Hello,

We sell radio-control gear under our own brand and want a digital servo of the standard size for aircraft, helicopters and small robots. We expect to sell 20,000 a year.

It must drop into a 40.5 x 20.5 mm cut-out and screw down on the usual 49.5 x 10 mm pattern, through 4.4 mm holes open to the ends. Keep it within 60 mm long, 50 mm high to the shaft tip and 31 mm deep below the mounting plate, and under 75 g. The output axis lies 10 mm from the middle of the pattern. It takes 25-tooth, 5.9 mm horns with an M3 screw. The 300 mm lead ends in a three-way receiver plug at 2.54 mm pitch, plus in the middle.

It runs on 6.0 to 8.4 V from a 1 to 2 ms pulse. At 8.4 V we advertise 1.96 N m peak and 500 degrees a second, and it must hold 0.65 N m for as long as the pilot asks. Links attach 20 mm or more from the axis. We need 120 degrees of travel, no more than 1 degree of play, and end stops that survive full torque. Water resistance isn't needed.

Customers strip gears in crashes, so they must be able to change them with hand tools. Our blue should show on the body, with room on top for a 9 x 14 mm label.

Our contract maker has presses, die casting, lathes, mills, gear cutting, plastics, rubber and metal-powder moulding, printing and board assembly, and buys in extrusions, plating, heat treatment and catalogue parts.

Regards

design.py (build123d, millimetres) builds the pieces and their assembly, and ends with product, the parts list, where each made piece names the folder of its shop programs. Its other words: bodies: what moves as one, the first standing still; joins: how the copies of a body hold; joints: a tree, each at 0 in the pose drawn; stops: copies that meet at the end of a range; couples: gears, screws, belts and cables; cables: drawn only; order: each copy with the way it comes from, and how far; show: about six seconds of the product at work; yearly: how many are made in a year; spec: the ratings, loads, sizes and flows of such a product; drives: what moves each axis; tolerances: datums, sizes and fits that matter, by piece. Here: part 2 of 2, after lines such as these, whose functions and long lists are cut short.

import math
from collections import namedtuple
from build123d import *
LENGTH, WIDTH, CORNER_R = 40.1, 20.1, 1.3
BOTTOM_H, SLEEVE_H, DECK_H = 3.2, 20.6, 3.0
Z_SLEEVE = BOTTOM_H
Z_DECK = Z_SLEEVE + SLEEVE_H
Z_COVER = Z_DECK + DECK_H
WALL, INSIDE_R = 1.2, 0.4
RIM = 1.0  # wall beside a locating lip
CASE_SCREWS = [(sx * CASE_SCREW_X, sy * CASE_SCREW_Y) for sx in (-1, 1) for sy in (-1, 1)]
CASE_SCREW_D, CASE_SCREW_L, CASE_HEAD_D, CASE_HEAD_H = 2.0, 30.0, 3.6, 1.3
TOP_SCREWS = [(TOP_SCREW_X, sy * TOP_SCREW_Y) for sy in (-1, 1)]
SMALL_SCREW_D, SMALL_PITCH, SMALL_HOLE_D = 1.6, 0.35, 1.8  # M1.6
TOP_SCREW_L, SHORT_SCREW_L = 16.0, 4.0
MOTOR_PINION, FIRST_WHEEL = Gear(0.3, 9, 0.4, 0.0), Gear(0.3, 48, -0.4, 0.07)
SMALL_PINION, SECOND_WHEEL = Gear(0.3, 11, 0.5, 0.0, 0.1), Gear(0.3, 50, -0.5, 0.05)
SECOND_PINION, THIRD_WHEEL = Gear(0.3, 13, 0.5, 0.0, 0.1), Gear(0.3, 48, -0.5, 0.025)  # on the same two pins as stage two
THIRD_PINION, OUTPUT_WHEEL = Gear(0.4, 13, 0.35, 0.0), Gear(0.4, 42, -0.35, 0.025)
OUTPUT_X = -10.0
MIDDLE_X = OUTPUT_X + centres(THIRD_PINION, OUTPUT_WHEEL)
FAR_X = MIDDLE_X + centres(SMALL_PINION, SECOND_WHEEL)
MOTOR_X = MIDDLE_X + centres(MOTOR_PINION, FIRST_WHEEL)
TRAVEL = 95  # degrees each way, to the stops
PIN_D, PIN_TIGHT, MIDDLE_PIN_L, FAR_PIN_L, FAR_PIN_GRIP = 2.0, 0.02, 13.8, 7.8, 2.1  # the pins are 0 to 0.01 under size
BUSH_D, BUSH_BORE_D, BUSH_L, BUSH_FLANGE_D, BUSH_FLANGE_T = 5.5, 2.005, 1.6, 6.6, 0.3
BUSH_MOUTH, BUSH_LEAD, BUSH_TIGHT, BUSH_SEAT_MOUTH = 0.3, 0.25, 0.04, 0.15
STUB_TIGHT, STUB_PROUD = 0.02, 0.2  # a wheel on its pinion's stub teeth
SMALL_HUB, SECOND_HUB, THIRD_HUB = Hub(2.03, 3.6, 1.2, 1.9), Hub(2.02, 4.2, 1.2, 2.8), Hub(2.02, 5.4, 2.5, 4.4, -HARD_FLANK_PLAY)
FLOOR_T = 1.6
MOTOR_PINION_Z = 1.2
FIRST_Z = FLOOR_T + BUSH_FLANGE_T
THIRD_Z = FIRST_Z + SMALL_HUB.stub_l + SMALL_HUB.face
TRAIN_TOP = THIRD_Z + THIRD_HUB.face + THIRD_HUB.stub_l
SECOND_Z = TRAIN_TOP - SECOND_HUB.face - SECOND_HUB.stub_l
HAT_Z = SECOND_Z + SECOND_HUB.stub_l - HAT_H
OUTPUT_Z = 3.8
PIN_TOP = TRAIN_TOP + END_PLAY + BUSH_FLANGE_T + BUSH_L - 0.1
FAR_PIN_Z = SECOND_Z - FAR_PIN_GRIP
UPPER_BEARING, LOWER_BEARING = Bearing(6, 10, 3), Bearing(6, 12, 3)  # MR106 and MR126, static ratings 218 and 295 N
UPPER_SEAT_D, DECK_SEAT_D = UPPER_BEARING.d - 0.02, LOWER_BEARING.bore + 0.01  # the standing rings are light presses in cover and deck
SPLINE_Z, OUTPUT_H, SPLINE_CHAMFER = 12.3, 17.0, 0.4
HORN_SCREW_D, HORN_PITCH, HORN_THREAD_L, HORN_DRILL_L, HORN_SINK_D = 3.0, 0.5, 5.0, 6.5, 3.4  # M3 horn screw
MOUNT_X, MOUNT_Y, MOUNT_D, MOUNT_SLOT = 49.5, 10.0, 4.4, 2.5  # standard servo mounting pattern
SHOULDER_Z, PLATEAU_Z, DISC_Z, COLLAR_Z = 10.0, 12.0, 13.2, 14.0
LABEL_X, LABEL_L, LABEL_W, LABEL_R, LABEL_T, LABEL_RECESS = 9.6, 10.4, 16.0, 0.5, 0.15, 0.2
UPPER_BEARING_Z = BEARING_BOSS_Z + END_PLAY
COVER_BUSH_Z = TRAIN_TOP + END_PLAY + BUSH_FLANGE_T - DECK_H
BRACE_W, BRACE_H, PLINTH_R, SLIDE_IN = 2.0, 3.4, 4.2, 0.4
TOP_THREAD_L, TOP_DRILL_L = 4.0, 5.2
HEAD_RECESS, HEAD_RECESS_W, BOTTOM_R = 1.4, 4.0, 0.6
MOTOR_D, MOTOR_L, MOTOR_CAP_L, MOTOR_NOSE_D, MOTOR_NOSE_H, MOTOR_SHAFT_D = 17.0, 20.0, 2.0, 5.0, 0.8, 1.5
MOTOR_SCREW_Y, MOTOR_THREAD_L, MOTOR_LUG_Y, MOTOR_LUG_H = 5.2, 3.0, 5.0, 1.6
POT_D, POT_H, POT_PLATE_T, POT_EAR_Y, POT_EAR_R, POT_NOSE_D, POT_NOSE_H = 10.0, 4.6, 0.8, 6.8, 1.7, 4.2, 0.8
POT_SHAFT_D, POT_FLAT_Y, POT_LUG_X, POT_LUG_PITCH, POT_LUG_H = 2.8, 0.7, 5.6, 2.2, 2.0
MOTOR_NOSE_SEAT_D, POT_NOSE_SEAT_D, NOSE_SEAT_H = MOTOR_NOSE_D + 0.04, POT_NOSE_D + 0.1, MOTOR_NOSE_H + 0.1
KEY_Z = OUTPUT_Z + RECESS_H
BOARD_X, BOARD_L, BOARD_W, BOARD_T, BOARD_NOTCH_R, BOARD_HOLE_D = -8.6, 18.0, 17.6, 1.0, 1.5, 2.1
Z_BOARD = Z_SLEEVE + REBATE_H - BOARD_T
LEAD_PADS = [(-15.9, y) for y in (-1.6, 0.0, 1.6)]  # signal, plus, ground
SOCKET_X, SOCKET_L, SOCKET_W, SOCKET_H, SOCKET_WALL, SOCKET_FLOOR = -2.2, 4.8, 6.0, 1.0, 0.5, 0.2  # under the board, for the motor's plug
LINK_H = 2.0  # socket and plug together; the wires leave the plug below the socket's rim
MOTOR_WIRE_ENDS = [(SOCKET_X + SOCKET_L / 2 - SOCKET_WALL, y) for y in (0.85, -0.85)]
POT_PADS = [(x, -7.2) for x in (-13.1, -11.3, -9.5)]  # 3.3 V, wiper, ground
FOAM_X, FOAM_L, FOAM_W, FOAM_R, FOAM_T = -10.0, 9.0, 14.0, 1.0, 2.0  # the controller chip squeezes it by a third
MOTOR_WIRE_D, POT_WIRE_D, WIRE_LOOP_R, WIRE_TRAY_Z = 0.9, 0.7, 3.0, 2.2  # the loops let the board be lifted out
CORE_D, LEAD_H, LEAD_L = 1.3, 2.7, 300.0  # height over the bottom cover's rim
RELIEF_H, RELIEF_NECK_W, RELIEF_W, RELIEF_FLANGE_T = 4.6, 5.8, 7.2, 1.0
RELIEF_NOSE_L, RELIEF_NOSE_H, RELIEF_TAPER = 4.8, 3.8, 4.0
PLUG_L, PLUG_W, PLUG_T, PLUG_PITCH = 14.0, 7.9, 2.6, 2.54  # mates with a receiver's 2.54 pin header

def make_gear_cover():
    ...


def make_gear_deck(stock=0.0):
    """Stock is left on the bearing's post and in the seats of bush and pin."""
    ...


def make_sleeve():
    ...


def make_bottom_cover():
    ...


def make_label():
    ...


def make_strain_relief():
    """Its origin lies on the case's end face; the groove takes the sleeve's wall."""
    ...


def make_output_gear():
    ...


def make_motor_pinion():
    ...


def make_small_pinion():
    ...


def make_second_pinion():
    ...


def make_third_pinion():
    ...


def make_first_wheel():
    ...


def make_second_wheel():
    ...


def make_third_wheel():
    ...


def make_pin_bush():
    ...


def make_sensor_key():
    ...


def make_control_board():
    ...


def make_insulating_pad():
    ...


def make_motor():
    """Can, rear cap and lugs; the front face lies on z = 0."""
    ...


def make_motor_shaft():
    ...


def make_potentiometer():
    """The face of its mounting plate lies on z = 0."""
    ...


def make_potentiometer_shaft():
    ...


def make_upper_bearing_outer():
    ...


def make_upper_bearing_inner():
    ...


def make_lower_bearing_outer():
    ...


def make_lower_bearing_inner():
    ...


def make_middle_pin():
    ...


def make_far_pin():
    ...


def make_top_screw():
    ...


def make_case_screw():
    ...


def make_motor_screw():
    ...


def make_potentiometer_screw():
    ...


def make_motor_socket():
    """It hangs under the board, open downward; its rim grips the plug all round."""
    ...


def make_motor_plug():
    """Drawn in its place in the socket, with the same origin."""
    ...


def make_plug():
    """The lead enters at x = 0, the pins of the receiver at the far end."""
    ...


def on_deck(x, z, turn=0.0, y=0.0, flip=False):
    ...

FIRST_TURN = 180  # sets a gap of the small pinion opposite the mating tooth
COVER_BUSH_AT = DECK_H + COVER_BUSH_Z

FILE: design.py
def lead_course():
    """Stations of the ribbon (place, heading, roll, pitch of its cores): out of the relief, up on edge, coiled, and flat into the plug."""
    on_edge = 1.5 * CORE_D
    legs = [(5.5, 55, 5.3, 0, CORE_D), (None, 24, on_edge, 90, CORE_D)]  # radius, degrees or length, height, roll, pitch
    legs += [(17.5 - 0.8 * (k // 4), 45, on_edge, 90, CORE_D) for k in range(19)]
    legs += [(14.3, 45, on_edge + 0.3, 70, CORE_D), (6.5, 65, on_edge + 0.3, 30, 1.5), (6.5, 65, 1.5, 0, 2.1)]
    used = RELIEF_NOSE_L + sum(radius * math.radians(run) if radius else run for radius, run, *_ in legs)
    legs += [(None, LEAD_L - used, PLUG_T / 2, 0, PLUG_PITCH)]
    x, y, heading = -LENGTH / 2 - RELIEF_NOSE_L, 0, 180
    stations = [(Vector(x, y, Z_SLEEVE + LEAD_H), heading, 0, CORE_D)]
    for radius, run, z, roll, pitch in legs:
        chord, turn = (2 * radius * math.sin(math.radians(run / 2)), run) if radius else (run, 0)
        x, y = x + chord * math.cos(math.radians(heading - turn / 2)), y + chord * math.sin(math.radians(heading - turn / 2))
        heading -= turn
        stations.append((Vector(x, y, z), heading, roll, pitch))
    return stations


def lead_core(side, pad):
    """One core of the lead, from its pad on the board to the plug; side is -1, 0 or 1."""
    z = Z_SLEEVE + LEAD_H
    way = [["case", [*pad, Z_BOARD + BOARD_T + CORE_D / 2], [-1, 0, 0]], ["case", [-LENGTH / 2 + WALL + RELIEF_FLANGE_T, side * CORE_D, z], [-1, 0, 0]]]
    for place, heading, roll, pitch in lead_course():
        across = Vector(0, -side * pitch, 0).rotate(Axis.X, roll).rotate(Axis.Z, heading)
        way.append(["case", list(place + across), list(Vector(1, 0, 0).rotate(Axis.Z, heading))])
    return way


def motor_wire(side, pad):
    """From a lug, in a loop under the motor, to the plug under the board; the two wires cross at different heights."""
    (x, y), z = pad, WIRE_TRAY_Z + side * (MOTOR_WIRE_D + 0.1) / 2
    lug_y, turn_x = side * MOTOR_LUG_Y, MOTOR_X + WIRE_LOOP_R
    return [["case", [MOTOR_X + 0.15, lug_y, Z_DECK - MOTOR_L - MOTOR_LUG_H + 0.4], [1, 0, 0]],
            ["case", [turn_x, lug_y, z], [1, 0, 0]],
            ["case", [turn_x + WIRE_LOOP_R, lug_y - side * WIRE_LOOP_R, z], [0, -side, 0]],
            ["case", [turn_x, lug_y - 2 * side * WIRE_LOOP_R, z], [-1, 0, 0]],
            ["case", [x + 2 * WIRE_LOOP_R, y, z], [-1, 0, 0]],
            ["case", [x, y, Z_BOARD - (SOCKET_H + LINK_H) / 2], [-1, 0, 0]]]


def pot_wire(side, pad):
    """From a lug, in a loop round the bay, down to the board."""
    (x, y), lug_y = pad, side * POT_LUG_PITCH
    lug_x, lug_z = OUTPUT_X + POT_LUG_X, Z_DECK - POT_H - POT_LUG_H
    z, far_x = lug_z - WIRE_LOOP_R, OUTPUT_X - WIRE_LOOP_R - 2 - side
    return [["case", [lug_x, lug_y, lug_z], BELOW],
            ["case", [lug_x - WIRE_LOOP_R, lug_y, z], [-1, 0, 0]],
            ["case", [far_x + WIRE_LOOP_R, lug_y, z], [-1, 0, 0]],
            ["case", [far_x, lug_y - WIRE_LOOP_R, z - 0.5], [0, -1, -0.4]],
            ["case", [x, y, Z_BOARD + BOARD_T + 1.5], BELOW],
            ["case", [x, y, Z_BOARD + BOARD_T], BELOW]]


PLUG_AT, PLUG_TURN = lead_course()[-1][:2]

if __name__ == "__main__":
    bush = make_pin_bush()
    top_screw, case_screw, motor_screw, pot_screw = make_top_screw(), make_case_screw(), make_motor_screw(), make_potentiometer_screw()
    assembly = Compound(children=[
        Location((0, 0, 0)) * make_bottom_cover(),  # Bottom cover-1
        Location((0, 0, Z_SLEEVE)) * make_sleeve(),  # Sleeve-1
        Location((0, 0, Z_DECK)) * make_gear_deck(),  # Gear deck-1
        Location((0, 0, Z_COVER)) * make_gear_cover(),  # Gear cover-1
        Location((LABEL_X, 0, Z_COVER + PLATEAU_Z - LABEL_RECESS)) * make_label(),  # Label-1
        on_deck(MOTOR_X, 0) * make_motor(),  # Motor-1
        on_deck(MOTOR_X, 0) * make_motor_shaft(),  # Motor shaft-1
        on_deck(MOTOR_X, MOTOR_PINION_Z) * make_motor_pinion(),  # Motor pinion-1
        on_deck(MIDDLE_X, FIRST_Z, FIRST_TURN) * make_small_pinion(),  # Small pinion-1
        on_deck(MIDDLE_X, FIRST_Z + STUB_PROUD, FIRST_TURN) * make_first_wheel(),  # First wheel-1
        on_deck(FAR_X, SECOND_Z) * make_second_pinion(),  # Second pinion-1
        on_deck(FAR_X, HAT_Z) * make_second_wheel(),  # Second wheel-1
        on_deck(MIDDLE_X, TRAIN_TOP, flip=True) * make_third_pinion(),  # Third pinion-1
        on_deck(MIDDLE_X, THIRD_Z + THIRD_HUB.face) * make_third_wheel(),  # Third wheel-1
        on_deck(OUTPUT_X, OUTPUT_Z) * make_output_gear(),  # Output gear-1
        on_deck(OUTPUT_X, KEY_Z) * make_sensor_key(),  # Sensor key-1
        on_deck(OUTPUT_X, OUTPUT_Z) * make_lower_bearing_inner(),  # Lower bearing inner-1
        on_deck(OUTPUT_X, OUTPUT_Z) * make_lower_bearing_outer(),  # Lower bearing outer-1
        on_deck(OUTPUT_X, DECK_H + UPPER_BEARING_Z) * make_upper_bearing_inner(),  # Upper bearing inner-1
        on_deck(OUTPUT_X, DECK_H + UPPER_BEARING_Z) * make_upper_bearing_outer(),  # Upper bearing outer-1
        on_deck(MIDDLE_X, FLOOR_T) * bush,  # Pin bush-1
        *[on_deck(x, COVER_BUSH_AT, flip=True) * bush for x in (MIDDLE_X, FAR_X)],  # Pin bush
        on_deck(MIDDLE_X, PIN_TOP - MIDDLE_PIN_L) * make_middle_pin(),  # Middle pin-1
        on_deck(FAR_X, FAR_PIN_Z) * make_far_pin(),  # Far pin-1
        on_deck(OUTPUT_X, 0) * make_potentiometer(),  # Potentiometer-1
        on_deck(OUTPUT_X, 0) * make_potentiometer_shaft(),  # Potentiometer shaft-1
        *[on_deck(OUTPUT_X, -POT_PLATE_T, y=y, flip=True) * pot_screw for y in (-POT_EAR_Y, POT_EAR_Y)],  # Potentiometer screw
        *[on_deck(MOTOR_X, FLOOR_T, y=y) * motor_screw for y in (-MOTOR_SCREW_Y, MOTOR_SCREW_Y)],  # Motor screw
        *[Location((x, y, Z_COVER + SHOULDER_Z)) * top_screw for x, y in TOP_SCREWS],  # Top screw
        *[Location((x, y, HEAD_RECESS), (180, 0, 0)) * case_screw for x, y in CASE_SCREWS],  # Case screw
        Location((BOARD_X, 0, Z_BOARD)) * make_control_board(),  # Control board-1
        Location((SOCKET_X, 0, Z_BOARD)) * make_motor_socket(),  # Motor socket-1
        Location((SOCKET_X, 0, Z_BOARD)) * make_motor_plug(),  # Motor plug-1
        Location((FOAM_X, 0, WALL)) * make_insulating_pad(),  # Insulating pad-1
        Location((-LENGTH / 2, 0, Z_SLEEVE)) * make_strain_relief(),  # Strain relief-1
        Location((PLUG_AT.X, PLUG_AT.Y, 0), PLUG_TURN) * make_plug(),  # Plug-1
    ])

ABOVE, BELOW = [0, 0, 1], [0, 0, -1]
MOTOR = "coreless DC motor 17 x 20, knurled shaft 1.5, 8.4 V, 25500 rpm, stall 10.5 mN m at 3.4 A"
POT = "rotary potentiometer 5k linear, 10 mm, 220 degrees, shaft 2.8 with one flat"
MOTOR_LINK = "low-profile wire-to-board connector, 2 poles at 1.7, plugged in square to the board, 2 mm high, 3 A"
UPPER, LOWER = "ball bearing MR106ZZ 6 x 10 x 3", "ball bearing MR126 6 x 12 x 3, open, greased"
CASE_PLASTIC = {"material": "PA6-GF30", "finish": "#1c1d20 plastic"}
GEAR_STEEL, WHEEL_STEEL = "case-hardening steel 16MnCr5", "alloy steel 42CrMo4"
PIN_STEEL = {"material": "hardened steel, 60 HRC", "finish": "ground steel"}


def thread(male, d, pitch, start, end):
    return {"male": male, "d": d, "pitch": pitch, "from": list(start), "to": list(end)}


def shaft_joint(name, x):
    return {"name": name, "type": "hinge", "on": "case", "moves": name, "at": [x, 0, Z_DECK + THIRD_Z], "axis": [0, 0, 1]}


def mesh(fast, slow, pinion, wheel, between):
    return {"follows": fast, "drive": slow, "ratio": -wheel.teeth / pinion.teeth, "between": between}


def held(x, z, diameter, position=0.04):
    """A seat on the centre line whose place is held close."""
    return {"at": [x, 0, z], "d": diameter, "position": position}


product = {
    "name": "Digital RC servo, standard size, coreless",
    "yearly": 20000,
    "pieces": {
        "Gear cover": {"folder": "gear_cover", **CASE_PLASTIC},
        "Gear deck": {"folder": "gear_deck", **CASE_PLASTIC},
        "Bottom cover": {"folder": "bottom_cover", **CASE_PLASTIC},
        "Sleeve": {"folder": "sleeve", "material": "aluminium 6063-T6", "finish": "#1690e0 anodised aluminium",
                   "threads": [thread(False, SMALL_SCREW_D, SMALL_PITCH, (x, y, SLEEVE_H), (x, y, SLEEVE_H - TOP_THREAD_L)) for x, y in TOP_SCREWS]},
        "Label": {"folder": "label", "material": "PET", "finish": "#2a2a2e plastic"},
        "Output gear": {"folder": "output_gear", "material": GEAR_STEEL, "finish": "#d6cda8 nickel",
                        "threads": [thread(False, HORN_SCREW_D, HORN_PITCH, (0, 0, OUTPUT_H), (0, 0, OUTPUT_H - HORN_THREAD_L))]},
        "Motor pinion": {"folder": "motor_pinion", "material": "phosphor bronze", "finish": "bronze"},
        "Small pinion": {"folder": "small_pinion", "material": GEAR_STEEL, "finish": "steel"},
        "Second pinion": {"folder": "second_pinion", "material": GEAR_STEEL, "finish": "steel"},
        "Third pinion": {"folder": "third_pinion", "material": GEAR_STEEL, "finish": "steel"},
        "First wheel": {"folder": "first_wheel", "material": WHEEL_STEEL, "finish": "steel"},
        "Second wheel": {"folder": "second_wheel", "material": WHEEL_STEEL, "finish": "steel"},
        "Third wheel": {"folder": "third_wheel", "material": GEAR_STEEL, "finish": "steel"},
        "Pin bush": {"folder": "pin_bush", "material": "brass C360", "finish": "brass"},
        "Sensor key": {"folder": "sensor_key", "material": "PA6", "finish": "white plastic"},
        "Strain relief": {"folder": "strain_relief", "material": "rubber EPDM", "finish": "black rubber"},
        "Control board": {"folder": "control_board", "material": "FR4", "finish": "green"},
        "Insulating pad": {"folder": "insulating_pad", "material": "foam", "finish": "dark grey foam"},
        "Motor": {"bought": MOTOR, "material": "steel, nickel plated", "finish": "nickel", "grams": 20,
                  "threads": [thread(False, SMALL_SCREW_D, SMALL_PITCH, (0, y, 0), (0, y, -MOTOR_THREAD_L)) for y in (-MOTOR_SCREW_Y, MOTOR_SCREW_Y)]},
        "Motor shaft": {"bought": MOTOR, "material": "stainless steel", "finish": "steel", "grams": 0.3},
        "Motor socket": {"bought": MOTOR_LINK, "material": "PBT", "finish": "white plastic", "grams": 0.05},
        "Motor plug": {"bought": MOTOR_LINK, "material": "PBT", "finish": "white plastic", "grams": 0.05},
        "Potentiometer": {"bought": POT, "material": "zinc steel", "finish": "zinc steel", "grams": 1.2},
        "Potentiometer shaft": {"bought": POT, "material": "brass", "finish": "brass", "grams": 0.5},
        "Upper bearing outer": {"bought": UPPER, "material": "bearing steel", "finish": "steel", "grams": 0.5},
        "Upper bearing inner": {"bought": UPPER, "material": "bearing steel", "finish": "steel", "grams": 0.3},
        "Lower bearing outer": {"bought": LOWER, "material": "bearing steel", "finish": "steel", "grams": 0.85},
        "Lower bearing inner": {"bought": LOWER, "material": "bearing steel", "finish": "steel", "grams": 0.45},
        "Middle pin": {"bought": "needle roller 2 x 13.8, hardened and ground, DIN 5402", "grams": 0.34, **PIN_STEEL},
        "Far pin": {"bought": "needle roller 2 x 7.8, hardened and ground, DIN 5402", "grams": 0.19, **PIN_STEEL},
        "Top screw": {"bought": "ISO4762 M1.6x16", "finish": "blackened steel"},
        "Motor screw": {"bought": "ISO7045 M1.6x4", "finish": "zinc steel"},
        "Case screw": {"bought": "thread-forming screw for plastics 2 x 30, pan head, cross recess", "material": "steel", "finish": "blackened steel", "grams": 0.75,
                       "threads": [thread(True, CASE_SCREW_D, -0.6, (0, 0, 8 - CASE_SCREW_L), (0, 0, -CASE_SCREW_L))]},
        "Potentiometer screw": {"bought": "thread-forming screw for plastics 1.6 x 4, pan head, cross recess", "material": "steel", "finish": "zinc steel", "grams": 0.1,
                                "threads": [thread(True, SMALL_SCREW_D, -0.5, (0, 0, 0), (0, 0, -SHORT_SCREW_L))]},
        "Plug": {"bought": "power and signal plug, JR type, 3 pins at 2.54, 3 A, on a 300 mm lead of 3 x 22 AWG", "material": "PBT", "finish": "black plastic", "grams": 0.6},
    },
    "bodies": {
        "case": ["Sleeve-1"],
        "output": ["Output gear-1", "Sensor key-1", "Lower bearing outer-1", "Upper bearing inner-1", "Potentiometer shaft-1"],
        "third gear": ["Third pinion-1", "Third wheel-1"],
        "second gear": ["Second pinion-1", "Second wheel-1"],
        "first gear": ["Small pinion-1", "First wheel-1"],
        "rotor": ["Motor shaft-1", "Motor pinion-1"],
    },
    # The top screws and the motor screws go in with thread locker
    "joins": [
        ["Motor pinion-1", "Motor shaft-1", "press"],
        # The wheels are keyed by their pinions' stub teeth, and pressed on with retaining compound
        ["First wheel-1", "Small pinion-1", "press"],
        ["Second wheel-1", "Second pinion-1", "press"],
        ["Third wheel-1", "Third pinion-1", "press"],
        # The key grips by crush ribs: inside on the shaft's flat, outside on the two flanks of the output gear's slot
        ["Potentiometer shaft-1", "Sensor key-1", "press"],
        ["Lower bearing inner-1", "Gear deck-1", "press"],
        ["Upper bearing outer-1", "Gear cover-1", "press"],
        ["Pin bush-1", "Gear deck-1", "press"],
        ["Pin bush-2", "Gear cover-1", "press"],
        ["Pin bush-3", "Gear cover-1", "press"],
        ["Far pin-1", "Gear deck-1", "press"],
        ["Label-1", "Gear cover-1", "glue"],
        ["Insulating pad-1", "Bottom cover-1", "glue"],
        # The socket is soldered to the board, which holds it as glue would
        ["Motor socket-1", "Control board-1", "glue"],
        ["Motor plug-1", "Motor socket-1", "press"],
    ],
    "joints": [
        {**shaft_joint("output", OUTPUT_X), "range": [-TRAVEL, TRAVEL]},
        shaft_joint("third gear", MIDDLE_X),
        shaft_joint("second gear", FAR_X),
        shaft_joint("first gear", MIDDLE_X),
        shaft_joint("rotor", MOTOR_X),
    ],
    "stops": [{"joint": "output", "at": at, "between": ["Output gear-1", "Gear cover-1"]} for at in (-TRAVEL, TRAVEL)],
    "couples": [
        mesh("third gear", "output", THIRD_PINION, OUTPUT_WHEEL, ["Third pinion-1", "Output gear-1"]),
        mesh("second gear", "third gear", SECOND_PINION, THIRD_WHEEL, ["Second pinion-1", "Third wheel-1"]),
        mesh("first gear", "second gear", SMALL_PINION, SECOND_WHEEL, ["Small pinion-1", "Second wheel-1"]),
        mesh("rotor", "first gear", MOTOR_PINION, FIRST_WHEEL, ["Motor pinion-1", "First wheel-1"]),
    ],
    # 3.09 mN m an ampere x 289.2 x 0.79, through 2.57 ohms of winding, bridge and lead: 1.65 N m at stall on 6.0 V and 2.03 on 7.4 V. The
    # controller reads the bridge's current and holds it to 3.0 A: 2.1 N m on 8.4 V, and 1.96 down to an efficiency of 0.73. After two seconds
    # of stall it allows 0.92 A, which gives 0.65 N m for 2.1 W in the winding. 60 degrees take 0.16 s on 6.0 V, 0.12 s on 8.4 V.
    "drives": [{"joint": "output", "by": ["Motor-1", "Motor shaft-1"], "rated": 0.65, "peak": 1.96, "speed": 500, "brake": False}],
    # Rails: VBAT, 6.0 to 8.4 V and 3.0 A at stall, from the receiver by the red and brown cores to J1; +3V3, 10 mA, from regulator U2.
    # Command: the orange core, J1.1, to controller U1. Motor: bridge Q1 to Q4 (12 A) with gate drivers U3 and U4, J2, two wires;
    # its current is read by U1 across shunt R2. Potentiometer: J3 (+3V3, wiper, ground), three wires, read by U1. There is no brake and no stop button.
    "cables": [
        *[{"d": CORE_D, "finish": f"{colour} plastic", "through": lead_core(side, pad)}
          for side, pad, colour in zip((-1, 0, 1), LEAD_PADS, ("orange", "red", "brown"))],
        *[{"d": MOTOR_WIRE_D, "finish": f"{colour} plastic", "through": motor_wire(side, pad)}
          for side, pad, colour in zip((-1, 1), MOTOR_WIRE_ENDS, ("red", "black"))],
        *[{"d": POT_WIRE_D, "finish": f"{colour} plastic", "through": pot_wire(side, pad)}
          for side, pad, colour in zip((1, 0, -1), POT_PADS, ("red", "white", "black"))],
    ],
    "order": [
        {"group": "motor", "steps": [
            {"put": ["Motor-1", "Motor shaft-1"]},
            {"put": ["Motor pinion-1"], "from": ABOVE, "travel": 5}]},
        {"group": "deck", "steps": [
            {"put": ["Gear deck-1"]},
            {"put": ["Pin bush-1", "Far pin-1"], "from": ABOVE, "travel": 10},
            {"put": ["@motor"], "from": BELOW, "travel": 8},
            {"put": ["Motor screw-1", "Motor screw-2"], "from": ABOVE, "travel": 16},
            {"put": ["Potentiometer-1", "Potentiometer shaft-1"], "from": BELOW, "travel": 32},
            {"put": ["Potentiometer screw-1", "Potentiometer screw-2"], "from": BELOW, "travel": 26}]},
        {"group": "first", "steps": [{"put": ["Small pinion-1"]}, {"put": ["First wheel-1"], "from": BELOW, "travel": 4}]},
        {"group": "second", "steps": [{"put": ["Second wheel-1"]}, {"put": ["Second pinion-1"], "from": ABOVE, "travel": 4}]},
        {"group": "third", "steps": [{"put": ["Third pinion-1"]}, {"put": ["Third wheel-1"], "from": ABOVE, "travel": 4}]},
        # Each bearing is pressed by the ring that is tight: the upper by its outer ring, the lower by its inner
        {"group": "top", "steps": [
            {"put": ["Gear cover-1"]},
            {"put": ["Pin bush-2", "Pin bush-3"], "from": BELOW, "travel": 16},
            {"put": ["Upper bearing outer-1", "Upper bearing inner-1"], "from": BELOW, "travel": 17}]},
        {"group": "bottom", "steps": [{"put": ["Bottom cover-1"]}, {"put": ["Insulating pad-1"], "from": ABOVE, "travel": 5}]},
        # The lead comes with its plug on: it is drawn through the strain relief, and soldered to the board with the three sensor wires
        {"group": "electronics", "steps": [{"put": ["Control board-1"]}, {"put": ["Motor socket-1"], "from": BELOW, "travel": 5}, {"put": ["Strain relief-1"], "from": [-1, 0, 0], "travel": 10}]},
        {"put": ["Sleeve-1"]},
        {"put": ["@deck"], "from": ABOVE, "travel": 25},
        {"put": ["@first"], "path": [[-SLIDE_IN, 0, 0], [0, 0, 14]]},
        {"put": ["Middle pin-1"], "from": ABOVE, "travel": 16},
        {"put": ["@second"], "from": ABOVE, "travel": 13},
        {"put": ["Lower bearing outer-1", "Lower bearing inner-1"], "from": ABOVE, "travel": 11},
        # The potentiometer is set to mid track by its wiper's voltage; the key goes on in plain view, and the output gear with its lug toward -x
        {"put": ["Sensor key-1"], "from": ABOVE, "travel": 8},
        {"put": ["Output gear-1"], "from": ABOVE, "travel": 13},
        {"put": ["@third"], "from": ABOVE, "travel": 18},
        # Teeth and pins are greased before the cover goes on
        {"put": ["@top"], "from": ABOVE, "travel": 23},
        {"put": ["Top screw-1", "Top screw-2"], "from": ABOVE, "travel": 26},
        {"put": ["@electronics"], "from": BELOW, "travel": 7},
        {"put": ["Motor plug-1"], "from": BELOW, "travel": 6},
        {"put": ["@bottom"], "from": BELOW, "travel": 8},
        {"put": [f"Case screw-{n}" for n in (1, 2, 3, 4)], "from": BELOW, "travel": 33},
        {"put": ["Label-1"], "from": ABOVE, "travel": 8},
        {"put": ["Plug-1"], "from": ABOVE, "travel": 10},
    ],
    "show": [
        {"move": {"output": 60}, "seconds": 1},
        {"move": {"output": -60}, "seconds": 1.5},
        {"move": {"output": 90}, "seconds": 1.5},
        {"move": {"output": -90}, "seconds": 1.5},
        {"move": {"output": 0}, "seconds": 1},
    ],
    # The seats of the gear shafts are held to the output's bearing; the motor's pilot stays as moulded.
    "tolerances": {
        "Gear cover": {"datums": [[(RIM - LENGTH) / 2, 0, 0], [OUTPUT_X + UPPER_SEAT_D / 2, 0, UPPER_BEARING_Z + UPPER_BEARING.width / 2]],
                       "features": [held(x, COVER_BUSH_Z + BUSH_L / 2, BUSH_D - BUSH_TIGHT) for x in (MIDDLE_X, FAR_X)]},
        "Gear deck": {"datums": [[0, WIDTH / 4, 0], [OUTPUT_X + DECK_SEAT_D / 2, 0, OUTPUT_Z + LOWER_BEARING.width / 2]],
                      "features": [held(MIDDLE_X, FLOOR_T / 2, BUSH_D - BUSH_TIGHT), held(FAR_X, SECOND_Z - 1, PIN_D - PIN_TIGHT),
                                   held(MOTOR_X, NOSE_SEAT_H / 2, MOTOR_NOSE_SEAT_D, 0.11)]},
    },
    "spec": {
        "grams": 64, "volts": 8.4,
        "mates": [["Output gear-1", "M3"], ["Gear cover-1", f"holes {MOUNT_X:g} x {MOUNT_Y:g}"]],
        "loads": [{"joint": "output", "newton_metres": 2.1}],
    },
}
